**Background**

Builders of palletizing cells for warehouses and food plants need a four-axis palletizing robot arm, delivered ready to stand on the floor, with a gripper for cases. They build it into their own cells, beside conveyors and a pick-up table made to suit the gripper.

**Goals**

- Carry 180 kg, gripper included, at 3.15 m from the turning axis.
- Reach 130 degrees/s on the three main axes and 300 degrees/s at the tool.
- Turn the arm through -180 to 180 degrees and the tool through -300 to 300.
- Handle cases of 40 kg at full speed and 80 kg at two thirds of it. They are 200 to 440 mm wide, up to 360 mm deep and 120 to 370 mm high.
- Set a case down with its underside 0.6 to 2.8 m above the floor, the tool flange being 1.8 to 2.4 m from the turning axis.
- Keep the tool flange level throughout.

**Constraints**

- Floor area at most 1.75 m square; total mass at most 3.5 t; M24 anchors in concrete.
- Tool face to ISO 9409-1-160-11-M12, so that builders can fit other tools.
- An existing cabinet supplies motor power, 24 V and signals through pluggable lines. Air is at 6 bar.
- Indoors, 5 to 45 °C, with cardboard dust; two shifts a day, one service a year.
- ISO 10218-1 applies. With the controller dead, service staff must be able to free each axis by itself from a 24 V supply.
- 500 a year, at a works cost of about 45,000 euros without the cabinet.
- The maker is a medium-sized machine builder with machining, sheet metal, welding, painting and assembly. It buys castings, forgings, mouldings, extrusions, springs, electronics and drive parts from regular suppliers.

---

## What the reach and the stacking height fix

The rated load is 180 kg at 3.15 m: 180 × 9.81 × 3.15 = 5.6 kN m about the turning axis. I put the shoulder 300 mm out and the flange 260 mm beyond the wrist. Arms of 1280 and 1350 mm, opened to 160 degrees, span 2590 mm. Together that is 3150 mm.

The highest case puts the wrist at 3.66 m. With the base on the floor the shoulder would be at 0.815 m, 2.85 m below it, and the arms could not reach. A 1.6 m pedestal puts the shoulder at 2.415 m, near the middle of the wrist's travel.

## Where the motors and the weight go

| Question | Alternative | Why it loses | Choice |
|---|---|---|---|
| Driving the upper arm | Motor and reducer at the elbow | Their 89 kg at 1.28 m add 1.1 kN m to axis 2 | Crank on the shoulder line, with a rod to the arm's tail |
| Keeping the flange level | A fifth driven axis | One more motor, reducer, brake and cable | Two rods and a triangle |
| Carrying the lower arm | A counterweight 0.5 m behind the shoulder | 4.76 kN m needs 970 kg, and the total passes 3.5 t | Spring balancer |
| Stopping axis 1 | A fixed block and pin | Their widths come off the full turn | A lever that swings 23 degrees each way |

The balancer pulls the elbow toward a pin 295 mm above the shoulder. At 85 degrees forward it gives 16.3 kN on a lever of 292 mm, or 4.76 kN m. It pulls the arm upright from either side. Its two springs are wound in opposite hands and run on acetal guides.

## Keeping the flange level at both ends of travel

A levelling rod loses its lever as it lines up with its pivots. The triangle's front arm therefore stands at 40 degrees, so that it meets its rod at 20 and 160 degrees at the two ends of axis 3. The rear arm, at 158 degrees, stays 26 degrees or more from its rod.

An 80 kg case, the gripper and the wrist put about 1.0 kN m on the levelling by their weight. The front lever is 465 × sin 20° = 159 mm at worst, so the rod carries 6.3 kN. Its 38 × 4 mm tube buckles at π²EI/L² = 71 kN, which leaves room for acceleration.

## What each axis needs and gets

| Axis | Need | Available |
|---|---|---|
| 1 | Tilting load about 15 kN m, 27 in a hard stop (estimate, to be tested); onto a buffer up to 15 + 24.5 = 39.5, to be worked out, with softer buffers if it passes 39 | 20.6 kN m, 39 for a moment; turning 3.1 rated, 7.8 peak |
| 2 | Holding at most 3.4 kN m with the balancer (estimate) | 4.9 kN m rated, 12.25 peak |
| 3 | Holding at most 3.5 kN m (estimate) | The same |
| 4 | About 25 kg m² to turn | 510 N m rated, 1400 peak: 56 rad/s² |

One type of 5.5 kW motor serves all three main axes. On axes 2 and 3 it gives 35 N m × 192.75 × 0.8 = 5.4 kN m, more than the reducer's rating. At 130 degrees/s it runs at 4180 rpm, below its limit of 4500. The cycloidal reducers carry the links on their own main bearings. All four motors have brakes.

## Pins, shafts and stops

The drive rod is loaded most with the arms at 20 or 160 degrees: 12.25 / (0.5 × sin 20°) = 72 kN at peak torque. Its pins are 50 mm in diameter under spherical roller bearings. Acetal washers in the eyes keep the rod from rolling.

The elbow shaft carries the upper arm between the ears, the balancer outside the far ear and the triangle outside the near one. One shaft keeps the arm and the triangle on the same line.

The axis 1 stop pin takes 7.84 / 0.31 = 25 kN at peak torque. That is about 470 MPa where it leaves its boss. It drops in from above, so it can be replaced after a crash. Polyurethane blocks stop axes 2 and 3.

## Holding a case

A comb of 14 tines goes under the case and a second comb presses from above. To set the case down, the lower comb draws back through a slotted grid, which holds the case in place. A frame closed under the tines would reach 35 mm below the case and drop it by that much onto a full layer. The grid's lower slots are therefore open below, the comb's screws are countersunk, and the feet end level with the comb's underside. The case drops only by the comb's 12 mm.

At full reach axis 1 throws a 40 kg case outward with 40 × 2.27² × 3.56 = 730 N. The clamp presses with about 800 N: 680 N from its cylinder and the rest from its own weight. Rubber on top (friction 0.8) and steel below (0.3) hold 640 + 358 = 1000 N. Bare metal on both faces, at 0.3, would hold about 600 N, so the upper tines have NBR pads. For 80 kg at two thirds speed the figures are 650 N and 1115 N.

The 40 kg case is thus held with only 1.4 times its throw and the 80 kg case with 1.7, where a friction grip needs about twice, and a thrown case can injure. The need is missed. Until it is met, the controller holds axis 1 to 0.8 of its speed with up to 40 kg and to 0.6 above that, where the grip is 2.1 times the throw. Axes 2 and 3 at top speed can add up to 2.27² × 2.59 = 13.3 m/s² along the arms. The controller therefore also slows the three axes until together they accelerate the case sideways by no more than axis 1 alone does at those limits: 11.7 m/s² with up to 40 kg and 6.6 m/s² above that. Downward acceleration lightens the case and the clamp; its limit has still to be worked out.

Before release the clamp must press with (2 × 730 − 0.3 × 392) / 1.1 = 1220 N, from a larger cylinder with a stronger magnet coupling. A 50 mm bore would give 1060 + 120 = 1180 N, so it takes one of 63 mm behind the regulator, whose slider needs a wider beam and more room under the deck. The fork has to be worked out with it: under an 80 kg case 200 mm wide at one side, a front ball bushing would take 0.78 × (785 × 388 + 1220 × 310) / 145 = 3.7 kN of its 4.4 kN before any acceleration. The clamp's own lower bushing on that side would take 0.78 × 1220 × 344 / 80 = 4.1 kN, so the clamp's bushings have to stand further apart. Weak cartons may not bear the stronger clamp, and the gripper, about 97 kg by its drawn volumes, must stay within the 180 − 80 = 100 kg that the heaviest case leaves it.

## Materials and processes at 500 a year

| Pieces | Material | Process | What it asks of the shape |
|---|---|---|---|
| Base, frame, arms, crank, drive rod, triangle, tilt housing, gear covers | Ductile iron | Sand casting, milling | 1.2° draft on most walls, stock on seats, openings for cores |
| Rod and balancer eyes | Cast steel | Sand casting, milling | Rod eyes must weld to their tubes |
| Levelling rods, balancer tube | S355 | Sawn; the balancer bore honed | Plain tube, welded ends |
| Pivot pins and shafts | 42CrMo4 | Turning | Steps that fall away from a head or collar |
| Pedestal | S235 | Sawn, laser-cut (40 mm plates flame-cut), welded | Seats milled after welding |
| Gripper plates | 6061-T6 | Laser, milled sockets | Flat pieces |
| Lower comb | Stainless 304 | Laser, countersunk, polished | Flat, 12 mm |
| Covers | 5052-H32 | Laser; hood also bent | One thickness each |

Links welded from plate would need long jig time and stress relief 500 times a year. Patterns and cores give hollow links directly, which suits the cost aim.

## The pedestal on its anchors

The tilting load and axis 2's peak torque add to about 27 kN m. The machine's weight resists with 3100 × 9.81 × 0.78 = 23.7 kN m, so it needs its anchors. Twelve stand in sleeves through the hollow sill. Their pull in the floor's concrete, also with an arm on its buffers, has to be worked out before release.

## Lines through the turning joints

The cabinet's lines plug into a plate at the rear of the base. Ten lines lie in a 1.5 m loop in the base and rise through the hollow axis 1 reducer. Four go on through both arms. Between the clamps beside the elbow they have 955 mm, where the open elbow takes 890. The gripper's hose is 1.8 m long, where the ends of axis 4 take 1.68 m.

## Assembly and service

1. Weld and mill the pedestal; dowel and bolt the base to it.
2. Fit the axis 1 reducer, the frame and its motor.
3. Join crank and lower arm, lower them between the cheeks, and push the shoulder reducers in from outside.
4. Add the upper arm, drive rod, triangle, wrist and levelling rods.
5. Close the balancer under a press and hold it with two jacking screws while it is pinned.
6. Draw in the lines, fill with oil, set the zeros with gauge pins and fit the gripper.

A key switch and four guarded buttons free the brakes one at a time. The oil plugs and the balancer's grease nipple are on the outside.

## Check against the brief

| Target | Verdict |
|---|---|
| 180 kg at 3.15 m | Reach met, 3150 mm; holding torque to be tested |
| 130 and 300 degrees/s | Within motor speed, 4180 and 4050 of 4500 rpm; full-load lifts to be tested |
| Turning ranges | Met: ±180 and ±300 degrees; life of the twisting lines to be tested |
| Case masses | Missed: grip too weak for 40 and 80 kg at full reach, so the main axes run slower with them; to be tested on real cartons |
| Case sizes | Met: tines 486 mm across and 398 mm long; opening 97 to 412 mm |
| Set-down zone | Reached, with axis 2 from -5 to 78 degrees, axis 3 from -3 to 89; over a full layer the case drops 12 mm |
| Level flange | Met in geometry: the levers, 415 and 465 mm, are equal at both ends of their rods, and the rods are as long as the arms; play and sag to be measured |
| Floor area | Met: pedestal 1.56 m square |
| Total mass | Met by estimate, 3.1 t; to be weighed |
| Anchors, tool face, supply lines | Twelve M24 anchors fit, their hold is not yet shown; tool face met, eleven M12 on 160 mm; lines met, all plug in at the base |
| Dust, temperature, two shifts, yearly service | To be tested; lives of reducers, bearings and springs to be worked out first |
| ISO 10218-1 | To be assessed |
| Freeing each axis | Met: each button feeds one 1 A brake from the 24 V service line, past the controller; a freed arm can fall and must be slung first |
| Works cost | Not costed against the 45,000 euros; prices and hours must be added up before release. Four axes, one main motor type, equal shoulder reducers and flat gripper plates serve it |

The model does not yet have the stronger clamp that this text calls for before release: it still has the smaller cylinder and the weaker magnet coupling. These weak spots stay open:

- A loaded lift at top speed takes about 3.4 × 2.27 / 0.8 = 9.6 kW from a 5.5 kW motor, so it may last only about a second. The motor's mean load over a working cycle at 45 °C has yet to be worked out.
- The motor supplier must fit enough active iron into a 166 mm housing, and has yet to confirm it; otherwise the housing must grow.
- The gripper's hood takes a few degrees off the bare arm's ranges.
- Axis 4 has no mechanical stop; the controller alone keeps it from winding up the hose. A stop that allows 600 degrees, or a safety-rated limit, must be added.
- The case drops by the comb's 12 mm as the comb draws back; the buyer must be asked whether the goods bear it.
- The comb keeps its full width under a narrow case, so a neighbour cannot already stand within that width. The pick-up table must bring cases flush with one side of the comb, to be set down against a neighbour on that side; the grip off centre has to be tested before release.
- The upper arm has thick spots in its far wall and at the tail; the first castings need radiographs.

design.py (build123d, millimetres) builds the pieces and their assembly, and ends with product, the parts list, where each made piece names the folder of its shop programs. Its other words: bodies: what moves as one, the first standing still; joins: how the copies of a body hold; joints: a tree, each at 0 in the pose drawn; stops: copies that meet at the end of a range; loops: pins that close a linkage; couples: gears, screws, belts and cables; followers: pushed along until they touch; springs: their two ends; cables: drawn only; order: each copy with the way it comes from, and how far; show: about six seconds of the product at work; stands: false if it is held, hung or bolted down; mounted: what a wall, door or bench holds; pushed: stays until it is moved on; yearly: how many are made in a year; spec: the ratings, loads, sizes and flows of such a product; drives: what moves each axis; tools: tool points with their payload; unit: two parts of one bought reducer or screw. Part 1 of 5:

FILE: design.py
"""Four-axis palletizing robot, 180 kg at 3.15 m, on its pedestal, with a fork gripper for cases."""

import functools
import math
from typing import NamedTuple

from build123d import *


class Cut(NamedTuple):
    """A machined feature. The tool comes from side and works from top to floor along that axis;
    at holds the places in the other two coordinates (for a flat, two opposite corners; for a slot, the centres of its ends)."""

    name: str
    kind: str  # flat, face, bore, groove, spigot, slot, drill, sink, ream, tap, tap through
    side: str
    at: list
    d: float  # of a flat: the cutter that rounds its ends
    top: float
    floor: float
    core: float = 0  # the hole that is there already, or the spigot that stays
    lead: float = 0  # lead-in chamfer
    slant: Location = Location()  # the axes in which a slanted hole is given


def polar(radius, angle, centre=(0, 0)):
    return (centre[0] + radius * math.cos(math.radians(angle)), centre[1] + radius * math.sin(math.radians(angle)))


def circle_of(count, d, start=0, centre=(0, 0)):
    return [polar(d / 2, start + 360 * k / count, centre) for k in range(count)]


def grid(us, vs):
    return [(u, v) for u in us for v in vs]


CENTRE = [(0, 0)]
SIDES = (1, -1)  # the far side, with axis 2; the near side, with axis 3
FLANKS = list(zip(SIDES, ("+Y", "-Y")))
FINE_PITCH = {14: 1.5, 18: 1.5}  # the shock absorbers and the oil plugs
PITCH = {3: 0.5, 4: 0.7, 5: 0.8, 6: 1, 8: 1.25, 10: 1.5, 12: 1.75, 16: 2, 20: 2.5, 24: 3, **FINE_PITCH}
CLEAR = {4: 4.5, 5: 5.5, 6: 6.6, 8: 9, 10: 11, 12: 13.5, 16: 17.5, 20: 21, 24: 26}
CAP_HEAD = {4: (7, 3), 5: (8.5, 4), 6: (10, 5), 8: (13, 6), 10: (16, 8), 12: (18, 10), 16: (24, 14)}  # ISO 4762: head, key
WASHERS = {6: (12, 6.4, 1.6), 10: (20, 10.5, 2), 12: (24, 13, 2.5), 24: (44, 25, 4)}  # ISO 7089, 300 HV: outside, bore, thickness
DRAFT = 1.2
STOCK = 4  # machining stock on castings
FIXTURE_HOLE = 6.8  # a casting is screwed down through these to be milled
SLIP = 0.04  # play of a pin in its bore
PILOT_PLAY, WIDE_PLAY = 0.03, 0.04  # of the pilots of motors and reducers from 100 across, and from 250
MOUNT_PLAY = 0.15  # of pilots that centre no gear or bearing
PRESS, LIGHT_PRESS = 0.045, 0.015  # interference of an outer ring in its seat; the light fit is for rings that something else locates
LEAD = 0.8
SEAL_CORD, SEAL_CHAMFER = 3, 4  # O-rings lie in a chamfer round their spigot, squeezed by 22%
GASKET_T, GASKET_FITTED = 2, 1.6
OIL_PLUG_D = 18
GREASE_PLUG_D = 8
HOMING_D, HOMING_DEPTH = 8, 15  # at the zero of each axis a gauge pin enters a reamed hole in both its links

# Axes
SHOULDER = (300, 815)
LOWER_ARM, UPPER_ARM, CRANK = 1280, 1350, 500
WRIST_OUT, WRIST_DOWN = 260, 250
REAR_LEVER, FRONT_LEVER = polar(415, 158), polar(465, 40)  # the short sides of the levelling parallelograms
AXIS_2, AXIS_3 = 41, 58.5
RANGE_1, RANGE_2, RANGE_3, RANGE_4 = (-180, 180), (-42, 85), (-20, 120), (-300, 300)
RATIO_1, RATIO_ARM, RATIO_4, WAIST_STAGE = 175, 192.75, 81, 5

# Pedestal
PEDESTAL_H = 1600
SILL_W, SILL_H, SILL_WALL = 160, 60, 8
FOOT, FOOT_T, FOOT_WINDOW = 1560, 40, (780, 1060)
ANCHOR_LINE, ANCHOR_PITCH, ANCHOR_D = 680, 345, 60  # room for the socket of an M24 nut
ANCHOR_SLEEVE = (45, 26, 0, SILL_H + 6)  # it carries the anchor's preload through the hollow sill
TOP_X, TOP_Y, TOP_T = 780, 820, 40
TOP_SEAT, FOOT_SEAT_D = 2, 164  # the seats of the base's feet are milled after welding
TOP_HOLES = grid((-300, 300), (-150, 150))
WALL_T = 12
WALL_Z0, WALL_Z1 = SILL_H + FOOT_T, PEDESTAL_H + TOP_SEAT - TOP_T
SIDE_X, SIDE_Y = (620, 388), (615, 398)  # half sizes at the foot and under the top, which overhangs each wall by 10 or more for its fillet weld
END_X = (450, 380)
SIDE_LEAN = math.atan2(SIDE_Y[0] - SIDE_Y[1], WALL_Z1 - WALL_Z0)
END_LEAN = math.atan2(END_X[0] - END_X[1], WALL_Z1 - WALL_Z0)
ANCHORS = grid((-ANCHOR_LINE, ANCHOR_LINE), (-ANCHOR_LINE, -ANCHOR_PITCH, ANCHOR_PITCH, ANCHOR_LINE))
ANCHORS += grid((-ANCHOR_PITCH, ANCHOR_PITCH), (-ANCHOR_LINE, ANCHOR_LINE))
FOOT_BOLTS = grid((-ANCHOR_LINE, ANCHOR_LINE), (-620, 620))  # they plug the threads for the pedestal's lifting eyes

# Base
BASE_PLAN = [(385, -205, 40), (385, 205, 40), (205, 405, 40), (-205, 405, 40), (-490, 315, 20), (-490, -315, 20), (-205, -405, 40), (205, -405, 40)]
BASE_SWEEP = [(0, -10, 0), (620, -10, 0), (620, 62, 0), (400, 70, 60), (278, 136, 20), (270, 164, 14), (236, 174, 16), (232, 239, 0), (0, 239, 0)]
BASE_ROOM = [(0, -10, 0), (620, -10, 0), (620, 40, 0), (372, 42, 30), (195, 142, 30), (192, 198, 15), (42, 198, 0), (40, 280, 0), (0, 280, 0)]
BASE_SKIRT, BASE_WALL, BASE_FOOT_R = 4, 32, 26  # the skirt clears the floor
BASE_PAD = [(352, -85, 20), (434, -120, 12), (434, 120, 12), (352, 85, 20)]
BASE_PAD_H, NECK_H = 92, 235
BOLT_SEAT_Z, BOLT_POCKET_R = 76, 32  # each pair of bolts lies in one oblong pocket
BASE_BOLTS = [polar(400, corner + turn) for corner in (45, 135, 225, 315) for turn in (-7.5, 7.5)]
BASE_FEET = circle_of(4, 794, 45)
BASE_DOWELS, BASE_DOWEL_D, BASE_DOWEL_L = BASE_FEET[::2], 20, 40
SKIRT_HOLE, BOX_HOLES = (0, 40), grid((-305, 305), (150,))
DRAIN_R, DRAIN_Z, DRAIN_D, NECK_R = 160, 213, 12, 234  # from the sump of axis 1 out through the neck
WAIST_HOMING = (-215, 130)
BASE_HOLES = [(-425, -215), (-425, 215), (325, -110), (325, 110)]
BOX_X, BOX_Y, BOX_H, BOX_WALL, BOX_FLOOR = (-747, -460), 330, 178, 20, 18
BOX_WINDOW, PANEL_Z = (360, 100), 90
# The stop of axis 1: the frame's pin swings a lever against one wall of a channel in the base, and the lever's round end bears on the other wall, not on its screw.
# The drive's peak torque puts 25 kN and 470 MPa on the pin, and 80 MPa on its seat. In a crash the pin bends first, at 65 to 90 kN, takes up some 7 kJ, and is replaced.
STOP_BLOCK_X, STOP_BLOCK_Y, STOP_BLOCK_H = (-478, -362), 98, 280
STOP_FLOOR, STOP_WALL_Y, STOP_WALL_TOP, STOP_CORE_TOP = 204, 57, 235, 152  # the channel
STOP_PIVOT, STOP_PIN_AT = (-440, 0), (310, 0)
STOP_D, STOP_SWING, STOP_SUNK, STOP_PLAY = 25, 23, 24.8, 0.3  # the lever's pivot
STOP_LEVER_L, STOP_LEVER_T, STOP_NOSE_R, STOP_NECK_R, STOP_TAIL = 141, 25, 20, 30, 30
STOP_PIN_D, STOP_HEAD_D, STOP_HEAD_T, STOP_PIN_TIP = 40, 50, 8, 190
STOP_BOSS, STOP_BOSS_HALF, STOP_KEEPER_AT = (334, 434), 48, (STOP_PIN_AT[0] - 33, 0)  # the pin drops in from above, and a washer laps its head
LID, LID_AT, LID_T = (258, 648), (-616, 0), 3
LID_OPENING = (218, 610)
LID_SCREWS = grid((-736, -496), (-280, -140, 0, 140, 280)) + grid((LID_AT[0],), (-316, 316))
TUNNEL, TUNNEL_R, TUNNEL_Z, TRANSIT_T = (56, 100), 12, 46, 24  # the harness's way out of the box
POWER_CABLE_D = 16
HARNESS = {(2, 0): POWER_CABLE_D, (2, 1): POWER_CABLE_D, (1, 0): 7, (1, 1): 7, (0, 0): 10, (0, 1): 7, (-1, 0): 7, (-1, 1): 10, (-2, 0): POWER_CABLE_D, (-2, 1): 10}  # column and row: diameter
HARNESS_LOOP = [(-504, 0, 0), (-350, 0, 0), (-205, -115, -55), (0, -230, 0), (140, -215, 20), (230, -110, 90), (130, 0, 180)]  # x, y, heading: it lies loose in the base
PANEL, PANEL_T = (420, 150), 4
PANEL_SCREWS = grid((-196, 0, 196), (PANEL_Z - 62, PANEL_Z + 62))
POWER_SOCKET_AT, POWER_FLANGE, POWER_CUTOUT, POWER_SCREWS = (-100, -15), (140, 43), (112, 35), grid((-65, 65), (-16, 16))  # size 24B housing
ROUND_SOCKETS, ROUND_SOCKET_D = [(25, -15), (85, -15)], 25
AIR_SOCKET_AT, AIR_SOCKET_D = (145, -15), 16
BUTTONS, BUTTON_D = [(25 + 40 * k, 28) for k in range(4)], 16
KEY_SWITCH_AT = (-35, 32)
PANEL_FITTINGS = [*BUTTONS, KEY_SWITCH_AT, AIR_SOCKET_AT]
GUARD, GUARD_AT, GUARD_T, GUARD_WELL_D, GUARD_SCREWS = (166, 42), (85, 28), 15, 25, grid((45, 125), (28,))  # the buttons lie 6 deep in its wells
BOARD, BOARD_R, BOARD_T, BOARD_HOLES = (120, 90), 3, 1.6, grid((-53, 53), (-38, 38))
BOARDS_AT, SPACER_H = [(-590, -225), (-590, 225)], 12
BOARD_SCREWS = [(x + u, y + v) for x, y in BOARDS_AT for u, v in BOARD_HOLES]
RESOLVER_PLUGS, LINK_PLUG, BATTERY_PLUG = grid((-36, -12, 12, 36), (36,)), (-36, -38), (-54, -20)
BUTTON_PLUGS, BRAKE_PLUG, COIL_PLUG, KEY_PLUG = grid((-36, -12, 12, 36), (-34,)), (-26, 33), (12, 33), (-52, 12)
WAKE_PLUG = (54, -20)  # on both boards
BATTERY_AT, BATTERY, BATTERY_LUGS = (-692, -245), (40, 64, 70), [(0, -42), (0, 42)]
BATTERY_SCREWS = [(BATTERY_AT[0] + u, BATTERY_AT[1] + v) for u, v in BATTERY_LUGS]
EARTH_AT = (-692, 245)

# Axis 1 reducer, from the base's neck
WAIST_D, WAIST_BODY_D, WAIST_PILOT_D, WAIST_FLANGE, WAIST_H = 460, 404, 380, 40, 100
WAIST_CASE_SCREWS = circle_of(20, 432, 9)
WAIST_OUTPUT_D = 386
GEAR_MODULE, GEAR_TEETH, TIP_ROOM = 2.5, (25, 125), 3.25  # the walls of both gears' rooms are milled so far off the tips of their teeth
MOTOR_1_ANGLE, GEAR_DISTANCE = 112, GEAR_MODULE * sum(GEAR_TEETH) / 2
MOTOR_1_AT = polar(GEAR_DISTANCE, MOTOR_1_ANGLE)
CENTRE_GEAR_D, WAIST_PINION_D = 312, 62  # drawn at their pitch circles
PINION_ROOM_D, GEAR_ROOM_D = [GEAR_MODULE * (teeth + 2) + 2 * TIP_ROOM for teeth in GEAR_TEETH]
GEAR_BEARING, GEAR_BEARINGS_AT = (120, 150, 16), (-80, 34)  # the centre gear runs in the carrier and in the frame; from the output face
GEAR_SEAT_PLAY = 0.03  # G6: the frame slides over the upper bearing's outer ring, whose load stands still; only the turning inner ring is pressed
WAIST_OUTPUT_SCREWS = [polar(177, MOTOR_1_ANGLE + 50 + 20 * k) for k in range(14)]
SLEEVE_D, SLEEVE_BORE = 100, 90
SLEEVE_SEAL = (SLEEVE_D, 125, 12)

# Shoulder reducers, from the middle of the frame
OUTPUT_Y, OUTPUT_D, OUTPUT_PILOT, OUTPUT_THREAD = 160, 250, 8, 21
CASE_D, CASE_FLANGE_D, CASE_SEAT_Y, CASE_FLANGE = 310, 370, 252, 24
CASE_SCREWS, OUTPUT_SCREWS, OUTPUT_SCREW_SEAT = circle_of(16, 340, 11.25), circle_of(18, 210), 112
COVER_D, COVER_T, COVER_PAD, COVER_PILOT_D, COVER_PILOT = 432, 16, 18, 372, 8
COVER_SCREWS, COVER_SCREW_SEAT = circle_of(16, 404, 11.25), 7
OIL_PLUGS, JACKING_HOLES = circle_of(2, 300, 90), circle_of(4, 404)

# Frame
FRAME_Z, FLOOR_TOP = NECK_H + WAIST_H, 396
GEAR_SEAT_Z = FRAME_Z + GEAR_BEARINGS_AT[1] + GEAR_BEARING[2]
CHEEK_IN, CHEEK_OUT, CHEEK_R = 215, 300, 243
HORN = (SHOULDER[0] + REAR_LEVER[0], SHOULDER[1] + REAR_LEVER[1])
NEAR_CHEEK = [(85, 400, 30), (430, 425, 30), (*SHOULDER, CHEEK_R), (*HORN, 62), (-260, 610, -310)]
FAR_CHEEK = [(150, 400, 30), (430, 425, 30), (*SHOULDER, CHEEK_R)]
FLOOR = [(-285, 341, 12), (270, 341, 60), (462, 394, 14), (470, 446, 14), (410, 446, 30), (345, 403, 30), (-285, 403, 12)]
FLOOR_PLAN = [(-286, -292, 70), (520, -292, 10), (520, 292, 10), (-286, 292, 70)]
FRAME_HUB_R = 235
WAIST_PLUG = polar(120, MOTOR_1_ANGLE + 180)  # oil is filled until it just wets the centre gear's face under this plug
HARNESS_PLATE, HARNESS_PLATE_T, HARNESS_POSTS, POST_H = (210, 124), 12, grid((-92, 92), (0,)), 30
FORK_LIFT_HOLES = grid((-205, 10), (372,))
CHEEK_RIB = [(425, 682, 12), (500, 646, 12)]
CHEEK_RIM, CHEEK_RING_R = 26, 226  # inside, each cheek is hollowed between its rim and the ring round the reducer
CHEEK_FOOT, FOOT_BLEND, HEEL_Y = 42, 25, 280  # the rim widens toward its feet, and the rear one blends into the floor
POCKET_CORNER_Z, POCKET_CORNER_R = 425, 16
CHEEK_GAP = [(-200, 394, 35), (355, 394, 35), (415, 410, 35), (600, 410, 35), (600, 1200, 35), (-200, 1200, 35)]  # the core between the cheeks
POCKET_Y, LEAD_HOLE = 258, (295, 545)
BALANCER_PIN, BALANCER_FACE = (SHOULDER[0], SHOULDER[1] + 295), 257
BALANCER_LUG, LUG_TOP = [(322, 1132, 22), (278, 1132, 22), (245, 1018, 16), (355, 1018, 16)], 1150
CHEEK_TAPER = [(545, 302, 760), (250, 302, 340), (470, 232, 390)]  # three points of the facet under each cheek's front
LIFTING_HOLE, LIFTING_FACE, LIFTING_THREAD = (238, 875), 522, 37  # y and z; x; for the collar and shank of a DIN 580 M24 eye bolt
LIFTING_SEAT, LIFTING_FLOOR = (835, 925), 212
FLOOR_HOLES = grid((-250, -215), (-160, 160)) + grid((230, 275, 320), (-115, 115))
CHEEK_HOLES, HORN_HOLES = grid((175, 205, 235, 265), (446,)), [(35, 975)]
HOMING_EARS, HOMING_EAR_W = [(149, 178), (188, 194)], 40  # inside the far and the near cheek: the hole's y, the ear's inner radius

# End buffers of axes 2 and 3: polyurethane blocks, squeezed squarely over their whole face. The drive's peak torque puts 13 and 16 MPa on them;
# at half their height they have taken up 2.2 and 1.7 kJ, the loaded arms at top speed, with less than the 24.5 kN m that the reducers bear for a moment.
BUFFER_H, BUFFER_W, BUFFER_PLATE, BUFFER_Y = 90, 80, 10, 167
BUFFER_SCREWS, BUFFER_WELL_D = grid((0,), (-20, 20)), 14
OVERRUN = 2  # degrees past each end of the range at which they meet
DAMPER_SPAN, DAMPER_ANGLES = (176, 236), (45, 225)  # on the far cheek: from the axis, and round it
CRANK_BUFFER_SPAN, CRANK_BUFFER_ANGLE = (187, 237), 32  # on a horn each side of the crank's arm
BUFFER_BLOCK = (242, 64, 26)  # the blocks on the cheeks: outer radius, thickness, and how far their back is drawn in

# Lower arm: x along it, z to its back. Rows: x, front, back, half width, corner radius
LOWER_ROWS = [(40, -165, 40, 116, 30), (200, -206, 18, 117, 42), (380, -221, 6, 118, 50), (560, -219, 2, 118, 52), (740, -204, 6, 118, 52),
              (920, -186, 16, 118, 44), (1100, -152, 38, 119, 26), (1280, -66, 62, 120, 14)]
LOWER_WALL = 20
ROOT_R, ROOT_Y, ROOT_GAP, DRUM_R = 188, 122, 78, 172
ROOT_MOUTH = 150  # the front and back walls run on to here between the root's discs, and tie them into the box
ROOT_OPENING = [(-300, -330, 70), (ROOT_MOUTH, -330, 70), (ROOT_MOUTH, 60, 20), (250, 130, 70), (250, 300, 70), (-300, 300, 70)]
MOUTH_BEAD, MOUTH_BEAD_R = (ROOT_MOUTH + 8, 14), 16  # the back wall's edge is round where the harness passes it
LUG_ANGLE = DAMPER_ANGLES[0] + sum(RANGE_2) / 2
LUG_TURN = LUG_ANGLE + 90 - RANGE_2[1] - OVERRUN - DAMPER_ANGLES[0]  # from the stop lug's middle to a damper's, as they meet
LUG_AT, LUG_END, LUG_NECK = polar(sum(DAMPER_SPAN) / 2, LUG_ANGLE), BUFFER_Y + BUFFER_W / 2, ((150, 200), (-31, 31))
ROOT_RIB = [(322, 18, 10), (300, -172, 10)]
EAR_R, EAR_IN, EAR_OUT = 76, 85, 125
ELBOW_OPENING = [(930, -330, 80), (1460, -330, 80), (1460, 180, 80), (1150, 180, 80)]
LOWER_HOLES, HARNESS_Y = [(340, -105), (880, -85)], 30  # the far holes hold the harness's clamps
SLEEVING_D, LANE = 28, 5.5  # the wrist's four lines run as a bundle, two by two
CLAMP_REACH, STUD_L = 43, 30  # from the middle of one of its clamps to the foot
BUMPERS, BUMPER_SEAT, BUMPER_D, BUMPER_H = [(440, 62), (1010, 62)], (20, 54), 40, 60  # they meet the crank and the upper arm's tail just beyond the controller's limits

# Crank: its pin lies toward -x
CRANK_R, CRANK_IN, CRANK_RIM, CRANK_HALF = 185, 127, 208, 56
CRANK_PLAN = [(-150, -206, 10), (-150, -133, 10), (-222, -133, 40), (-356, 80, 50), (-570, 80, 5), (-570, -80, 5), (-432, -80, 40), (-265, -206, 50)]
CRANK_HOLES, PRONG_HOLES = circle_of(4, 290, 45), circle_of(2, 96, 0, (-CRANK, 0))
PRONG_IN, PRONG_SEAT = 40, 72
CRANK_GAP = [(-620, -90, 10), (-425, -90, 10), (-417, -27, 20), (-150, 60, 10), (-150, 90, 10), (-620, 90, 10)]
CRANK_CORE, CRANK_CORE_HALF = [(-246, -160, 13), (-362, -32, 24)], 18  # the arm is a box, open to the fork
CRANK_HORN_X, CRANK_HORN_Y = (-275, -250, -165), (-207, -128)  # x of its foot, its top and its root in the hub

# Upper arm: x toward the wrist, z up. Rows: x, underside, top, half width, corner radius
UPPER_ROWS = [(-500, -48, 52, 76, 12), (-385, -2, 132, 75, 14), (-250, 38, 208, 73, 20), (-100, 72, 274, 72, 28), (80, 96, 300, 71, 32), (300, 106, 284, 70, 32),
              (550, 90, 250, 68, 32), (800, 60, 204, 65, 30), (1020, 28, 156, 62, 28), (1200, -6, 104, 60, 24), (1350, -42, 44, 58, 18)]
UPPER_WALL = 14
ELBOW_CHEEK = [(0, 0, 80), (230, -80, -150), (290, 112, 22), (-190, 110, 40)]
ELBOW_HUB_Y, ELBOW_GAP, ELBOW_TUBE_R = 80, 42, 60  # a tube joins the two hubs and keeps the grease in
ELBOW_WAY = [(-70, -150, 30), (190, -150, 30), (190, 170, 30), (-180, 170, 30), (-180, 100, 30), (-70, 0, 30)]
TAIL_R, TIP_R, TIP_Y = 62, 52, 66
TAIL_GAP = [(-640, -130, 20), (-215, -130, 20), (-215, -20, 20), (-410, 45, 20), (-450, 170, 20), (-640, 170, 20)]
ARM_SLOTS, ARM_SLOT_R = [((28, 238), (205, 222)), ((468, 188), (640, 163))], 29
TIP_WAY = ((1240, UPPER_ARM), (5, 160))
ELBOW_LIP, TIP_LIP = (29, (192, 96)), (10, (1240, 81))  # radius and middle of the round edges that the harness passes
UPPER_CLAMPS, UPPER_CLAMP_SLOPE = [(400, 11, 190), (1160, 2, 60)], -10  # on studs in the far wall
ARM_HOLES = [(385, 203), (375, 163), (1133, 78), (1125, 42)]

# Drive rod
DRIVE_EYE_R, DRIVE_EYE_Y, DRIVE_SHANK = 66, 32, (76, 60)
# A washer in each face of its eyes runs against a collar on the pin: the rod can roll a quarter of a degree, half of what its bearings allow
THRUST_D, THRUST_SEAT, THRUST_T, THRUST_PLAY = 116, 29, 4, 0.25
THRUST_FACE, DRIVE_SHOULDER = THRUST_SEAT + THRUST_T + THRUST_PLAY, 20

# Triangle, about the elbow
TRIANGLE = [(0, 0, 52), (*FRONT_LEVER, 36), (-110, 199, 52), (*REAR_LEVER, 38)]
TRIANGLE_TILT, TRIANGLE_T, TRIANGLE_PARTING = 11, 24, -256
TRIANGLE_CRANK = [(-520, -300), (-105, -300), (112, -178), (560, -178)]  # the middle of the plate: along its top edge, y
TRIANGLE_SLOT, TRIANGLE_SLOT_AT = (72, 44), (-14, 196)
TRIANGLE_PANELS, TRIANGLE_PANEL_DEPTH = [[(-345, 158, 8), (-178, 76, 12), (-205, 200, 12)], [(172, 136, 10), (322, 264, 8), (112, 250, 10)]], 4  # sunk in the near face of each wing
TRIANGLE_HOLES = [(-175, 170), (240, 235)]
TRIANGLE_HUB_R, TRIANGLE_HUB, TRIANGLE_LOBE = 58, (-141, -290), [(0, 0, 54), (-54, 46, 16)]
REAR_FACE, FRONT_FACE = -356, -160  # where the rods' pivots stand
BOSS_R, BOSS_T = 44, 42

# Tilt housing, about the wrist pivot
TILT_NEAR = [(0, 0, 47), (175, -70, 50), (280, -65, 55), (*FRONT_LEVER, 44), (120, 75, -48)]
TILT_FAR = [(0, 0, 47), (175, -70, 50), (280, -65, 55)]
TILT_IN, TILT_OUT = 72, 110
TILT_DRUM_R, TILT_DRUM = 124, (-132, -88)
TILT_ROOM = [(-110, -150, 20), (90, -150, 20), (135, TILT_DRUM[1], 20), (470, TILT_DRUM[1], 20), (470, 410, 20), (-110, 410, 20)]
DRUM_HOLES = grid((WRIST_OUT - 81, WRIST_OUT + 81), (-18, 0, 18))
MOTOR_WAY_ROOM, MOTOR_WAY_R = 6, 22  # round the wrist motor's flange in its cored pocket, whose corners leave it 5
TILT_HOLES = [(75, -25), (290, -45)]
TILT_PANEL = [(160, -72, 16), (308, -72, 30), (345, 182, 20), (268, 186, 20), (168, 0, 40)]
BRACKET_SCREWS = [(305, 130), (318, 205)]
WRIST_CLAMP, WRIST_CLAMP_SLOPE = (262, CLAMP_REACH - TILT_IN, 118), 20  # inside the near cheek, over the motor

# Axis 4, from the reducer's output face
FLANGE_D, FLANGE_T, FLANGE_RIM = 200, 28, 5  # ISO 9409-1-160-11-M12
FLANGE_PILOT_D, FLANGE_PILOT, FLANGE_DOWEL_D, FLANGE_DOWEL_DEPTH = 100, 8, 12, 15
FLANGE_DOWEL, *FLANGE_HOLES = circle_of(12, 160)
FLANGE_SCREWS, FLANGE_SCREW_SEAT = circle_of(8, 72, 22.5), 19
WRIST_OUTPUT_D, WRIST_CASE_D, WRIST_FLANGE_D, WRIST_FLANGE = 140, 186, 226, (56, 74)
WRIST_CASE_SCREWS = circle_of(12, 206, 15)
WRIST_PLATE_T, WRIST_PILOT_D, WRIST_PILOT = 16, 184, 4
GREASE_INLET, GREASE_OUTLET = (70, 8), (55, 17)  # radius and level of the ways through the wrist plate and the tool flange
OUTLET_TURN = Rot(0, 0, 15)  # the outlet runs midway between two of the tool's threads


class Motor(NamedTuple):
    """A servo motor's catalogue sizes, from its flange face."""

    flange: float
    flange_t: float
    body: float
    length: float
    cover: float
    spigot: float
    pcd: float
    screw: int
    shaft: float
    rotor: tuple  # diameter, from, to
    brake: tuple  # outside, inside, from, to
    resolver: tuple
    tail: tuple  # the shaft behind the rear bearing: diameter, end


# The main motors' iron fills the housing between the bearings: a flat resolver lies inside the rear end turns, and the brake under the cover
MAIN_MOTOR = Motor(180, 16, 166, 195, 43, 130, 200, 12, 32, rotor=(100, 28, 163), brake=(140, 34, 195, 229), resolver=(90, 36, 164, 173), tail=(32, 229))
WRIST_MOTOR = Motor(130, 12, 118, 165, 40, 110, 145, 8, 22, rotor=(61, 30, 99), brake=(102, 27, 107, 141), resolver=(55, 21, 165, 187), tail=(20, 187))
MOTOR_SCREWS, WRIST_MOTOR_SCREWS = [circle_of(4, motor.pcd, 45) for motor in (MAIN_MOTOR, WRIST_MOTOR)]
SHAFT_OUT = 45

# Bearings: bore, outside, width
ROD_BEARING, DRIVE_BEARING, CRANK_BEARING = (40, 62, 22), (50, 90, 28), (100, 180, 34)
BALL_PROUD = 3  # a rod bearing's inner ring stands out of the outer one
CRANK_SEAT_CORE, CRANK_JOURNAL_Y = CRANK_BEARING[1] - 20, ROOT_Y - CRANK_BEARING[2]  # the cast hole under the bearing's seat, and the end of its journal
CRANK_FLOAT = 2  # the reducers alone place the crank and the lower arm along their axis
ELBOW_BEARING, TRIANGLE_BEARING, WRIST_BEARING = (60, 100, 30), (50, 80, 20), (40, 68, 19)
ELBOW_SEAL, TRIANGLE_SEAL, WRIST_SEAL = (72, 100, 10), (56, 80, 8), (50, 68, 8)
ELBOW_CONE_Y, WRIST_CONE_Y = ELBOW_HUB_Y - ELBOW_SEAL[2] - 1, TIP_Y - WRIST_SEAL[2] - 1  # the bearings' outer faces, under the seals
TRIANGLE_BEARINGS_AT = (150, 215)
CIRCLIP, CIRCLIP_GAP, CIRCLIP_GROOVE_W = (65, 55, 0, 2), 12, 2.15  # DIN 472, bore 62
DRIVE_CIRCLIP, DRIVE_GROOVE_W = (93.5, 82.2, 0, 3), 3.15  # DIN 472, bore 90, drawn at its mean width
SHIM_T = 1  # chosen at assembly, in steps of 0.05

# Rod pivots, from the face of their boss
WASHER_T, PIVOT_SPIGOT, PIVOT_SCREW_SEAT = 11, 14, 34
ROD_PLANE = WASHER_T + BALL_PROUD + ROD_BEARING[2] / 2
EYE_R, EYE_W, EYE_NECK, EYE_NECK_D, EYE_SOCKET = 46, 44, 105, 46, 80  # the tube bottoms in the socket, which is milled from the bore
ROD_D, ROD_WALL = 38, 4

# Turned pieces: (diameter, from, to) along the axis
PIVOT_PIN = [(40 - SLIP, -12, 9), (40, 9, 39), (46, 39, 49), (80, 49, 54)]
PIVOT_CAP = [(26.2, 51, 54)]  # nylon, 0.2 tight in the screw's counterbore
SUPPORT_WASHER = [(49, 0, WASHER_T)]
DRIVE_PIN = [(50 - SLIP, -45, -14.5), (50, -14.5, DRIVE_SHOULDER), (60 - SLIP, DRIVE_SHOULDER, PRONG_SEAT), (76, PRONG_SEAT, 79)]
DRIVE_SLEEVE = [(60 - SLIP, DRIVE_SHOULDER, PRONG_SEAT + SHIM_T), (76, PRONG_SEAT + SHIM_T, 80)]  # with the pin it clamps both collars on the inner ring; a shim fits the fork
THRUST_COLLAR = [(60, DRIVE_BEARING[2] / 2, 16), (70, 16, THRUST_FACE), (THRUST_D, THRUST_FACE, THRUST_FACE + THRUST_T)]
THRUST_WASHER = [(THRUST_D - 0.4, 0, THRUST_T)]
WRIST_SEAT = 106
# The wrist's screw clamps the cones on a spacer; a shim beside it sets the bearings' preload, and one under the sleeve's head fits the fork
WRIST_PIN = [(40 - SLIP, -82, -WRIST_CONE_Y - 1), (40, -WRIST_CONE_Y - 1, WRIST_CONE_Y), (50 - SLIP, WRIST_CONE_Y, WRIST_SEAT), (72, WRIST_SEAT, 113)]
WRIST_SLEEVE = [(50 - SLIP, WRIST_CONE_Y, WRIST_SEAT + SHIM_T), (72, WRIST_SEAT + SHIM_T, 114)]
WRIST_SPACER = [(50, WRIST_BEARING[2] - WRIST_CONE_Y, WRIST_CONE_Y - WRIST_BEARING[2] - SHIM_T)]
SLEEVE_HEAD_ROOM, PIN_THREAD, PIN_END_GAP = 17, 42, 2
# The elbow's shaft is pressed into the far ear up to its collar; its nut sets the bearings through a sleeve that slides in the near ear
JOURNAL_D = 72
ELBOW_THREADS = [(60, 124, 139, 2), (45, 235, 250, 1.5)]
ELBOW_SHAFT = [(JOURNAL_D, -BALANCER_FACE, -135), (84, -135, -EAR_OUT), (JOURNAL_D + PRESS, -EAR_OUT, 1 - EAR_IN), (JOURNAL_D - SLIP, 1 - EAR_IN, -ELBOW_CONE_Y),
               (ELBOW_BEARING[0], -ELBOW_CONE_Y, 119), (57, 119, 124), ELBOW_THREADS[0][:3], (TRIANGLE_SEAL[0], 139, TRIANGLE_BEARINGS_AT[0]),
               (TRIANGLE_BEARING[0], TRIANGLE_BEARINGS_AT[0], 231), (42.5, 231, 235), ELBOW_THREADS[1][:3]]
TRIANGLE_SEAT_R = 1  # at the root of the triangle's seat: the largest radius that the corner of a 32010 cone clears
ELBOW_SLEEVE = [(JOURNAL_D - SLIP, ELBOW_CONE_Y, EAR_OUT + 1)]
# The triangle's nut clamps the cones on a spacer and a shim, which is chosen on the bench to the measured end play, for 0 to 0.05 of preload
TRIANGLE_SPACER = [(58, TRIANGLE_BEARINGS_AT[0] + TRIANGLE_BEARING[2], TRIANGLE_BEARINGS_AT[1] - SHIM_T)]
TRIANGLE_CAP = [(82 + 2 * PRESS, -10, 0), (110, 0, 8)]
STOP_PIN = [(STOP_PIN_D - SLIP, STOP_PIN_TIP - STOP_BOSS[1], -STOP_HEAD_T), (STOP_HEAD_D, -STOP_HEAD_T, 0)]
WRIST_PLATE = [(WRIST_PILOT_D - PILOT_PLAY, -WRIST_PILOT, 0), (WRIST_FLANGE_D, 0, WRIST_PLATE_T), (WRIST_PILOT_D - MOUNT_PLAY, WRIST_PLATE_T, WRIST_PLATE_T + WRIST_PILOT)]
TOOL_FLANGE = [(FLANGE_D, 0, FLANGE_T - 1), (147, FLANGE_T - 1, FLANGE_T + FLANGE_RIM)]
CABLE_SLEEVE = [(SLEEVE_D + 2 * PRESS, -30, 0), (106, 0, 4), (SLEEVE_D, 4, 185)]

# Balancer, from its upper eye toward the lower
CAN_D, CAN_WALL, CAN = 194, 5, (110, 840)  # springs and guides are still free when the buffer of axis 2 is at half its height
CAN_BORE = CAN_D - 2 * CAN_WALL
CAN_FLANGE_D, CAN_FLANGE_T, CAN_SCREWS = 228, 16, circle_of(12, 211, 15)
SPRING_GUIDE, SPRING_GUIDE_BORE = [(138, 0, 10), (101, 10, 130), (97, 130, 140)], 88  # its flange centres the outer spring and its tube guides the inner one
CAN_HEAD, EYE_BOLT_SEAT = [(CAN_BORE - 0.4, -10, 0), (CAN_FLANGE_D, 0, 15)], -4
CAN_FOOT = [(SPRING_GUIDE_BORE + 2 * PRESS, -20, -10), (CAN_BORE - 0.4, -10, 0), (CAN_D + 12, 0, 15)]
PISTON_T, PISTON_ROD_D, PISTON_ROD_L, GUIDE_BUSH_D = 22, 50, 725, 60
GUIDE_BAND, GUIDE_BAND_GAP = (CAN_BORE - 0.3, CAN_BORE - 3.3, 3.5, 18.5), 8  # a guide strip, wrapped into the piston's groove
PISTON_GROOVE = (GUIDE_BAND[1], GUIDE_BAND[2] - 0.1, GUIDE_BAND[3] + 0.1)
PISTON = [(CAN_BORE - 1, 0, PISTON_T), (SPRING_GUIDE_BORE + 2 * PRESS, PISTON_T, 32)]
PISTON_SCREW_SEAT, PISTON_ROD_SEAT, PISTON_VENTS = 12, 26, circle_of(6, 69)
ROD_THREAD = (24, PISTON_ROD_L + 6, PISTON_ROD_L + 36, 3)
PISTON_ROD = [(PISTON_ROD_D, 0, PISTON_ROD_L), (19.5, PISTON_ROD_L, ROD_THREAD[1]), ROD_THREAD[:3]]
GUIDE_BUSH, GUIDE_BUSH_SCREWS = [(GUIDE_BUSH_D - SLIP, -45, 15), (96, 15, 35)], circle_of(4, 78, 45)
WIPER, NIPPLE_Z = (PISTON_ROD_D, 60, 7), 23  # the nipple feeds a grease room behind the wiper
JACKING_THREADS = grid((-65, 65), (0,))  # two screws in these hold the piston while the balancer is pinned; then they take the breathers
BALANCER_NECK = 95
# Wire, outside, coils, free length, hand, height of the seat at each end: 3.3 kN upright and 16.3 kN at the end of axis 2
SPRINGS = {"Outer spring": (19, 178, 13, 775, "right", 0), "Inner spring": (15, 134, 16, 685, "left", SPRING_GUIDE[0][2])}

ADAPTER, ADAPTER_T, ADAPTER_PILOT, ADAPTER_SCREWS = (200, 380), 20, 5, grid((-60, 60), (-165, 165))
TOOL_SCREWS, TOOL_DOWEL_L, TOOL_DOWEL_SEAT = FLANGE_HOLES[::2], 22, 10  # the adapter takes every other thread of the flange
DECK_DOWELS, DECK_DOWEL_D, HEAD_ROOM_D = grid((0,), (-165, 165)), 8, 30  # the heads of the tool screws lie in holes of the deck
DECK_DOWEL_DEPTH, DOWEL_FLOAT = 12, 1  # in the adapter one dowel has a hole, and the other a slot that points at it
DECK_X, DECK_Y, DECK_T = (-480, 218), 292, 20
DECK_Z = -ADAPTER_T - DECK_T
DECK_WINDOWS = [((-145, -130), (70, 200)), ((-420, 0), (50, 300)), ((135, 0), (40, 380))]
DECK_SIDE_SCREWS, DECK_FRONT_SCREWS = (-450, -320, -190, -60, 95, 195), (-270, -90, 90, 270)
SIDE_T, BAR_T = 8, 12
GRIPPER_FOOT = -622  # level with the fork comb's underside: over a full layer, a case drops by all that hangs below it
SIDE_FRAME = [(-480, GRIPPER_FOOT, 5), (230, GRIPPER_FOOT, 5), (230, 110, 10), (210, 135, 10), (150, 100, 20), (78, 78, 15), (62, 10, 10),
              (10, 28, 15), (-50, 22, 10), (-62, 0, 5), (-480, 0, 5)]
SIDE_WINDOWS = [[(-440, -572, 10), (-60, -572, 10), (-60, -50, 10), (-440, -50, 10)],
                [(42, -572, 10), (110, -572, 10), (160, -555, 15), (76, -50, 6), (42, -50, 6)],
                [(145, -200, 5), (168, -50, 5), (120, -50, 5)], [(184, -460, 4), (184, -110, 4), (158, -310, 10)],
                [(-36, -190, 8), (12, -190, 8), (12, -50, 8), (-36, -50, 8)], [(-36, -500, 8), (12, -500, 8), (12, -245, 8), (-36, -245, 8)]]
SIDE_SLOTS, SIDE_SLOT = [(205, -165 - 38 * k) for k in range(12)], (26, 12)
TRIM_T = 3  # a bright cover outside each of the clamp's guides, and a rail along each foot
GUIDE_COVER = [(-52, -592, 4), (54, -592, 4), (54, -6, 8), (24, 24, 8), (-30, 24, 8), (-52, -2, 8)]
GUIDE_COVER_SCREWS, KNOB_AT = grid((-12,), (-20, -570)), (-12, -218)
SKID_RAIL, SKID_SCREWS = ((-464, 214), (-618, -598)), grid((-430, -125, 180), (-608,))
TINES, TINE_PITCH, TINE_W, COMB_T = 14, 36, 18, 12
TINE_YS = [(k - (TINES - 1) / 2) * TINE_PITCH for k in range(TINES)]
GRID_SLOTS, GRID_SLOT_W = [(-555, -70), (-628, -604)], 22  # the lower ones are open below
GRID_SCREWS, REAR_BAR_SCREWS, REAR_BAR_TOP = (-90, -260, -450, -605), (-605, -560), -540
GUIDE_D, GUIDE_Y, BUSH = 20, 252, (32, 45)
SHAFT_SOCKET = 3  # guides and cylinders stand in bored sockets
GUIDES = grid((0,), (-GUIDE_Y, GUIDE_Y))
BUSH_FIT, ROD_ROOM_D = 0.03, GUIDE_D + 4  # the interference of a bush in its seat, and the bore beyond it
HOUSING_L, HOUSING_FOOT, HOUSING_SCREWS = 80, 8, circle_of(4, 50, 45)  # on the clamp's beam a housing holds a second bush on each guide, against the pads' overhang
BUSH_HOUSING = [(60, 0, HOUSING_FOOT), (40, HOUSING_FOOT, HOUSING_L)]
FORK_BEAMS = (0, 145)  # two in a row carry the case's overhang, with the slider between them
FORK_Z, FORK_X, FORK_TIP, FORK_STROKE = -580, -405, 228, 400
CLAMP_X, CLAMP_Z, CLAMP_TIP, CLAMP_RANGE = -12, -413, 426, (-85, 230)
MID_BAR_Z, MID_BAR_W = -540, 80
MID_BAR_SCREWS = (CLAMP_X - 25, CLAMP_X + 25)
BEAM_L, BEAM_W, BEAM_T, CLAMP_BEAM_W, CLAMP_LIP = 560, 60, 50, 100, 70
COMB_SCREW_YS, COMB_SPINE = (-198, -72, 72, 198), 44
SPINE_WINDOWS = [((26, 139), (-42, 42)), ((50, 139), (60, 220)), ((50, 139), (-220, -60))]  # in the fork; the slider hangs in the first
CLAMP_PAD, CLAMP_PAD_R, CLAMP_PAD_T = (180, TINE_W - 2), 4, 3  # under each of the clamp's tines
CYLINDER_BORE, CYLINDER_D = 40, 43  # 680 N hold the fork against 430 N of its own at top speed, and draw it from under 80 kg with twice what that takes
SLIDER, SLIDER_L, SLIDER_SEAT, SLIDER_SCREWS = 70, 92, 30, grid((-18, 18), (-27, 27))  # it stands in a slot across its beam
SLIDER_FLOAT_D = 9.5  # each slider floats on its shoulder screws
ABSORBER_D, ABSORBER_L, ABSORBERS = 14, 110, grid((0,), (-52, 52))  # drawn with their plungers pushed home
HOOD = [(-480, 4), (-480, 188), (-280, 188), (-186, 112), (-215, 4)]
HOOD_T, HOOD_R = 2, 3
HOOD_SCREWS = [(-440, -10), (-250, -10)]
HOOD_SLOTS, HOOD_SLOT_W = [(-260, 40, 40), (-170, 70, 66)], 8  # in the slope: y, the middle from the ridge, length
VALVES_AT, MODULE_AT, JUNCTION_AT, HOSE_END_AT = (-320, -110), (-320, 130), (186, 0), (160, 242)  # the first two lie under the hood
VALVES, MODULE, JUNCTION, HOSE_END = (90, 170, 70), (60, 170, 35), (56, 170, 95), (56, 56, 70)
PHOTOCELLS, PHOTOCELL = [(-215, -50), (180, -50)], (44, 50, 45)
CAMERA, CAMERA_AT, CAMERA_FOOT, CAMERA_HOLES = (56, 56, 50), (208, 166), (-86, 0), grid((-16, 8), (-74,))  # inside the near side frame's horn
LUG, LUG_T = 10, 6  # bought boxes have a screw lug at each end
BRACKET_X, BRACKET_Z, BRACKET_Y, BRACKET_T = (288, 405), (100, 294), 90, 4
HOSE_D, HOSE_THREAD, HOSE_AT, STAY_AT, AIR_AT, SIGNAL_AT = 34, 32, (0, 262), (68, 250), (-20, 125), (-42, 205)
STAY_D, STAY_OUT, STAY_LEG, STAY_R, STAY_SLOPE, STAY_THREAD, RING_TURN = 12, 52, 320, 24, 40, 20, 15
HOSE_BEND, CONDUIT_D = 112, 22  # the hose's last bend; the conduit on the fieldbus lead, where it hangs beside the wrist
HOSE_RING, HARNESS_CLAMP = (42, STAY_D), (SLEEVING_D, 8)  # bore, thread
FITTING_FOOT, FITTING_R, FITTING_BEND, FITTING_MOUTH, FITTING_TURN = 12, 45, 45, 20, 160  # the hose's angled fitting
FITTING_BORE, FITTING_BENT = 27, Pos(FITTING_R, 0, FITTING_FOOT) * Rot(0, FITTING_BEND, 0) * Pos(-FITTING_R, 0, 0)
BRACKET = [(BRACKET_X[1], BRACKET_Y), (BRACKET_X[1], -TILT_IN), (BRACKET_X[0], -TILT_IN)]
BRACKET_HOLES = [(HOSE_AT, HOSE_THREAD + 0.3), (STAY_AT, STAY_D + 0.4), (AIR_AT, AIR_SOCKET_D + 0.3), (SIGNAL_AT, ROUND_SOCKET_D + 0.3)]


def about(centre, points):
    return [(centre[0] + u, centre[1] + v) for u, v in points]


def pivot_seat(name, side, at, face, depth, reach=STOCK + 1, kind="tap through"):
    """Face, pilot bore and thread for the pin of a rod's eye."""
    way = 1 if side[0] == "+" else -1
    floor = face - way * PIVOT_SPIGOT
    return [Cut(f"{name} face", "face", side, [at], 2 * EYE_R + 8, face + way * reach, face),
            Cut(f"{name} pilot", "bore", side, [at], ROD_BEARING[0], face, floor, lead=LEAD),
            Cut(f"{name} thread", kind, side, [at], 16, floor, face - way * depth)]

def fork_seats(name, at, bore, head, seat, inner, outer):
    """In both prongs of a fork: a recess for the pin's head and the bore for its shank."""
    return [cut for way, side in FLANKS for cut in (
        Cut(f"{name} recess", "face", side, [at], head + 2, way * outer, way * seat),
        Cut(f"{name} bore", "bore", side, [at], bore, way * seat, way * (inner - 2), lead=LEAD))]


def bearing_seat(name, side, at, bearing, face, cone, pad, core):
    """A faced hub, the seat of a bearing and its seal, and the bore of their shoulder."""
    way, floor = 1 if side[0] == "+" else -1, cone - bearing[2]
    return [Cut(f"{name} face", "face", side, [at], pad, way * (face + STOCK + 1), way * face, core),
            Cut(f"{name} seat", "bore", side, [at], bearing[1] - PRESS, way * face, way * floor, core, LEAD),
            Cut(f"{name} shoulder", "face", side, [at], bearing[1] - 10, way * floor, -way, core)]


def grease_way(name, side, rim, radius, level, face, turn=Location()):
    """A plugged radial hole in a round piece, and the hole from one face that meets it."""
    inner = (0, radius) if side == "+Y" else (-radius, 0)
    way = 1 if side[0] == "+" else -1
    return [Cut(name, "tap", side, [(0, level)], GREASE_PLUG_D, way * rim, way * (rim - 10), slant=turn),
            Cut(name, "sink", side, [(0, level)], 5, way * rim, way * (radius - 1), slant=turn),
            Cut(name, "sink", "+Z" if face > level else "-Z", [inner], 6, face, level, slant=turn)]


def buffer_seat(span, angle, way, y):
    """The foot of a buffer whose middle stands at that angle round the shoulder; it looks anticlockwise (1) or clockwise (-1)."""
    return Rot(0, -angle, 0) * Pos(sum(span) / 2, y, -way * BUFFER_H / 2) * Rot(90 - 90 * way, 0, 0)


def buffer_end(radius, angle, way):
    """A place on the anticlockwise (1) or clockwise (-1) end of such a buffer."""
    return polar(BUFFER_H / 2, angle + 90 * way, polar(radius, angle))


def buffer_threads(seats):
    return [Cut("buffer screws", "tap", "+Z", BUFFER_SCREWS, 8, 0, -18, slant=seat) for seat in seats]


def cheek_cuts(way, side):
    y, z = LIFTING_HOLE
    homing_y, homing_r = HOMING_EARS[SIDES.index(way)]
    return [Cut("cover face", "face", side, [SHOULDER], COVER_D + 16, way * (CHEEK_OUT + STOCK + 1), way * CHEEK_OUT, 360),
            Cut("cover pilot", "bore", side, [SHOULDER], COVER_PILOT_D, way * CHEEK_OUT, way * (CASE_SEAT_Y + STOCK + 0.2), 360, SEAL_CHAMFER),
            Cut("reducer seat", "face", side, [SHOULDER], COVER_PILOT_D - 1, way * (CASE_SEAT_Y + STOCK + 0.2), way * CASE_SEAT_Y, 298),
            Cut("reducer pilot", "bore", side, [SHOULDER], CASE_D, way * CASE_SEAT_Y, way * (CHEEK_IN - 2), 298, LEAD),
            Cut("reducer screws", "tap", side, about(SHOULDER, CASE_SCREWS), 12, way * CASE_SEAT_Y, way * (CASE_SEAT_Y - 24)),
            Cut("lifting eye seat", "flat", side, [(LIFTING_FACE, LIFTING_SEAT[0] + 14), (LIFTING_FACE + 20, LIFTING_SEAT[1] - 14)], 20, way * CHEEK_OUT, way * LIFTING_FLOOR),
            Cut("lifting eye", "tap", "+X", [(way * y, z)], 24, LIFTING_FACE, LIFTING_FACE - LIFTING_THREAD),
            Cut("homing hole", "ream", "+X", [(way * homing_y, SHOULDER[1])], HOMING_D, SHOULDER[0] + CHEEK_R - 2, SHOULDER[0] + homing_r - 6),
            Cut("fork lift screws", "tap", side, FORK_LIFT_HOLES, 20, way * FLOOR_PLAN[-1][1], way * (FLOOR_PLAN[-1][1] - 28)),
            Cut("cover screws", "tap", side, about(SHOULDER, COVER_SCREWS), 10, way * CHEEK_OUT, way * (CHEEK_OUT - 22))]


DAMPER_SEATS = [Pos(SHOULDER[0], 0, SHOULDER[1]) * buffer_seat(DAMPER_SPAN, angle, way, BUFFER_Y) for way, angle in zip(SIDES, DAMPER_ANGLES)]
CRANK_BUFFER_SEATS = [buffer_seat(CRANK_BUFFER_SPAN, 180 + way * CRANK_BUFFER_ANGLE, way, -BUFFER_Y) for way in SIDES]
FOOT_CUTS = [Cut("lifting eyes", "tap through", "+Z", FOOT_BOLTS, 20, FOOT_T, 0)]
PEDESTAL_TOP_CUTS = [
    Cut("fixture holes", "drill", "+Z", TOP_HOLES, FIXTURE_HOLE, TOP_T, 0),
    Cut("foot seats", "face", "+Z", BASE_FEET, FOOT_SEAT_D, TOP_T, TOP_T - TOP_SEAT),
    Cut("dowel holes", "bore", "+Z", BASE_DOWELS, BASE_DOWEL_D - PRESS, TOP_T - TOP_SEAT, TOP_T - TOP_SEAT - BASE_DOWEL_L / 2, lead=LEAD),
    Cut("base bolts", "tap through", "+Z", BASE_BOLTS, 24, TOP_T - TOP_SEAT, 0),
]
LID_RIM = [[(x, -BOX_Y - 5), (x + 35, BOX_Y + 5)] for x in (BOX_X[0] - 5, -521)] + [[(BOX_X[0] + 20, y), (-510, y + 35)] for y in (-BOX_Y - 5, BOX_Y - 30)]
BASE_CUTS = [
    Cut("feet", "face", "-Z", BASE_FEET, FOOT_SEAT_D, -STOCK - 0.5, 0),
    Cut("dowel holes", "bore", "-Z", BASE_DOWELS, BASE_DOWEL_D + SLIP, 0, BASE_DOWEL_L / 2 + 2, lead=LEAD),
    *[Cut("connector face", "flat", side, [(BOX_X[0] - 20, -BOX_Y - 15), (BOX_X[0], BOX_Y + 15)], 0, top, floor)
      for side, top, floor in (("-Z", 0, PANEL_Z + 1), ("+Z", BOX_H + STOCK + 1, PANEL_Z))],
    Cut("fixture holes", "drill", "+Z", BASE_HOLES, FIXTURE_HOLE, 108, 38),
    Cut("panel screws", "tap", "-X", PANEL_SCREWS, 6, BOX_X[0], BOX_X[0] + 11),
    *[Cut("lid face", "flat", "+Z", strip, 0, BOX_H + STOCK + 0.5, BOX_H) for strip in LID_RIM],
    Cut("lid screws", "tap", "+Z", LID_SCREWS, 6, BOX_H, BOX_H - 13),
    Cut("sprue", "face", "+Z", [(185, 0)], 44, STOP_BLOCK_H + 7, NECK_H + STOCK),
    Cut("reducer face", "face", "+Z", CENTRE, WAIST_D + 14, NECK_H + STOCK + 1, NECK_H, 78),
    Cut("reducer pilot", "bore", "+Z", CENTRE, WAIST_PILOT_D, NECK_H, NECK_H - 6, 78, LEAD),
    Cut("sleeve seat", "bore", "+Z", CENTRE, SLEEVE_D, NECK_H - 6, 195, 78, LEAD),
    Cut("reducer screws", "tap", "+Z", WAIST_CASE_SCREWS, 12, NECK_H, NECK_H - 25),
    Cut("bolt seats", "face", "+Z", BASE_BOLTS, 58, BOLT_SEAT_Z + STOCK + 1, BOLT_SEAT_Z),
    Cut("bolt holes", "drill", "+Z", BASE_BOLTS, 25, BOLT_SEAT_Z, 0),
    Cut("stop channel floor", "flat", "+Z", list(zip(STOP_BLOCK_X, (5 - STOP_WALL_Y, STOP_WALL_Y - 5))), 0, STOP_FLOOR + STOCK + 1, STOP_FLOOR),
    *[Cut("stop channel wall", "flat", "+Z", list(zip(STOP_BLOCK_X, (y, y + 20))), 0, STOP_WALL_TOP + 1, STOP_FLOOR) for y in (-STOP_WALL_Y, STOP_WALL_Y - 20)],
    Cut("stop lever pivot", "bore", "+Z", [STOP_PIVOT], STOP_D, STOP_FLOOR, STOP_FLOOR - STOP_SUNK, lead=LEAD),
    Cut("stop lever screw", "tap through", "+Z", [STOP_PIVOT], 20, STOP_FLOOR - STOP_SUNK, STOP_CORE_TOP),
    Cut("box holes", "tap", "+X", BOX_HOLES, 12, BOX_X[1], BOX_X[1] - 22),
    Cut("drain plug", "tap", "+Y", [(0, DRAIN_Z)], OIL_PLUG_D, NECK_R + 1, NECK_R - 14),
    Cut("drain", "sink", "+Y", [(0, DRAIN_Z)], DRAIN_D, NECK_R, DRAIN_R - DRAIN_D / 2),
    Cut("drain", "sink", "+Z", [(0, DRAIN_R)], DRAIN_D - 1, NECK_H - 6, DRAIN_Z),
    Cut("homing hole", "ream", "+Z", [WAIST_HOMING], HOMING_D, NECK_H + STOCK, NECK_H + STOCK - HOMING_DEPTH),
    *[Cut("skirt holes", "tap", side, [SKIRT_HOLE], 12, way * BASE_PLAN[2][1], way * (BASE_PLAN[2][1] - 20)) for way, side in FLANKS],
    Cut("board and battery screws", "tap", "+Z", BOARD_SCREWS + BATTERY_SCREWS, 4, BOX_FLOOR, BOX_FLOOR - 8),
    Cut("earth screw", "tap", "+Z", [EARTH_AT], 6, BOX_FLOOR, BOX_FLOOR - 8),
]
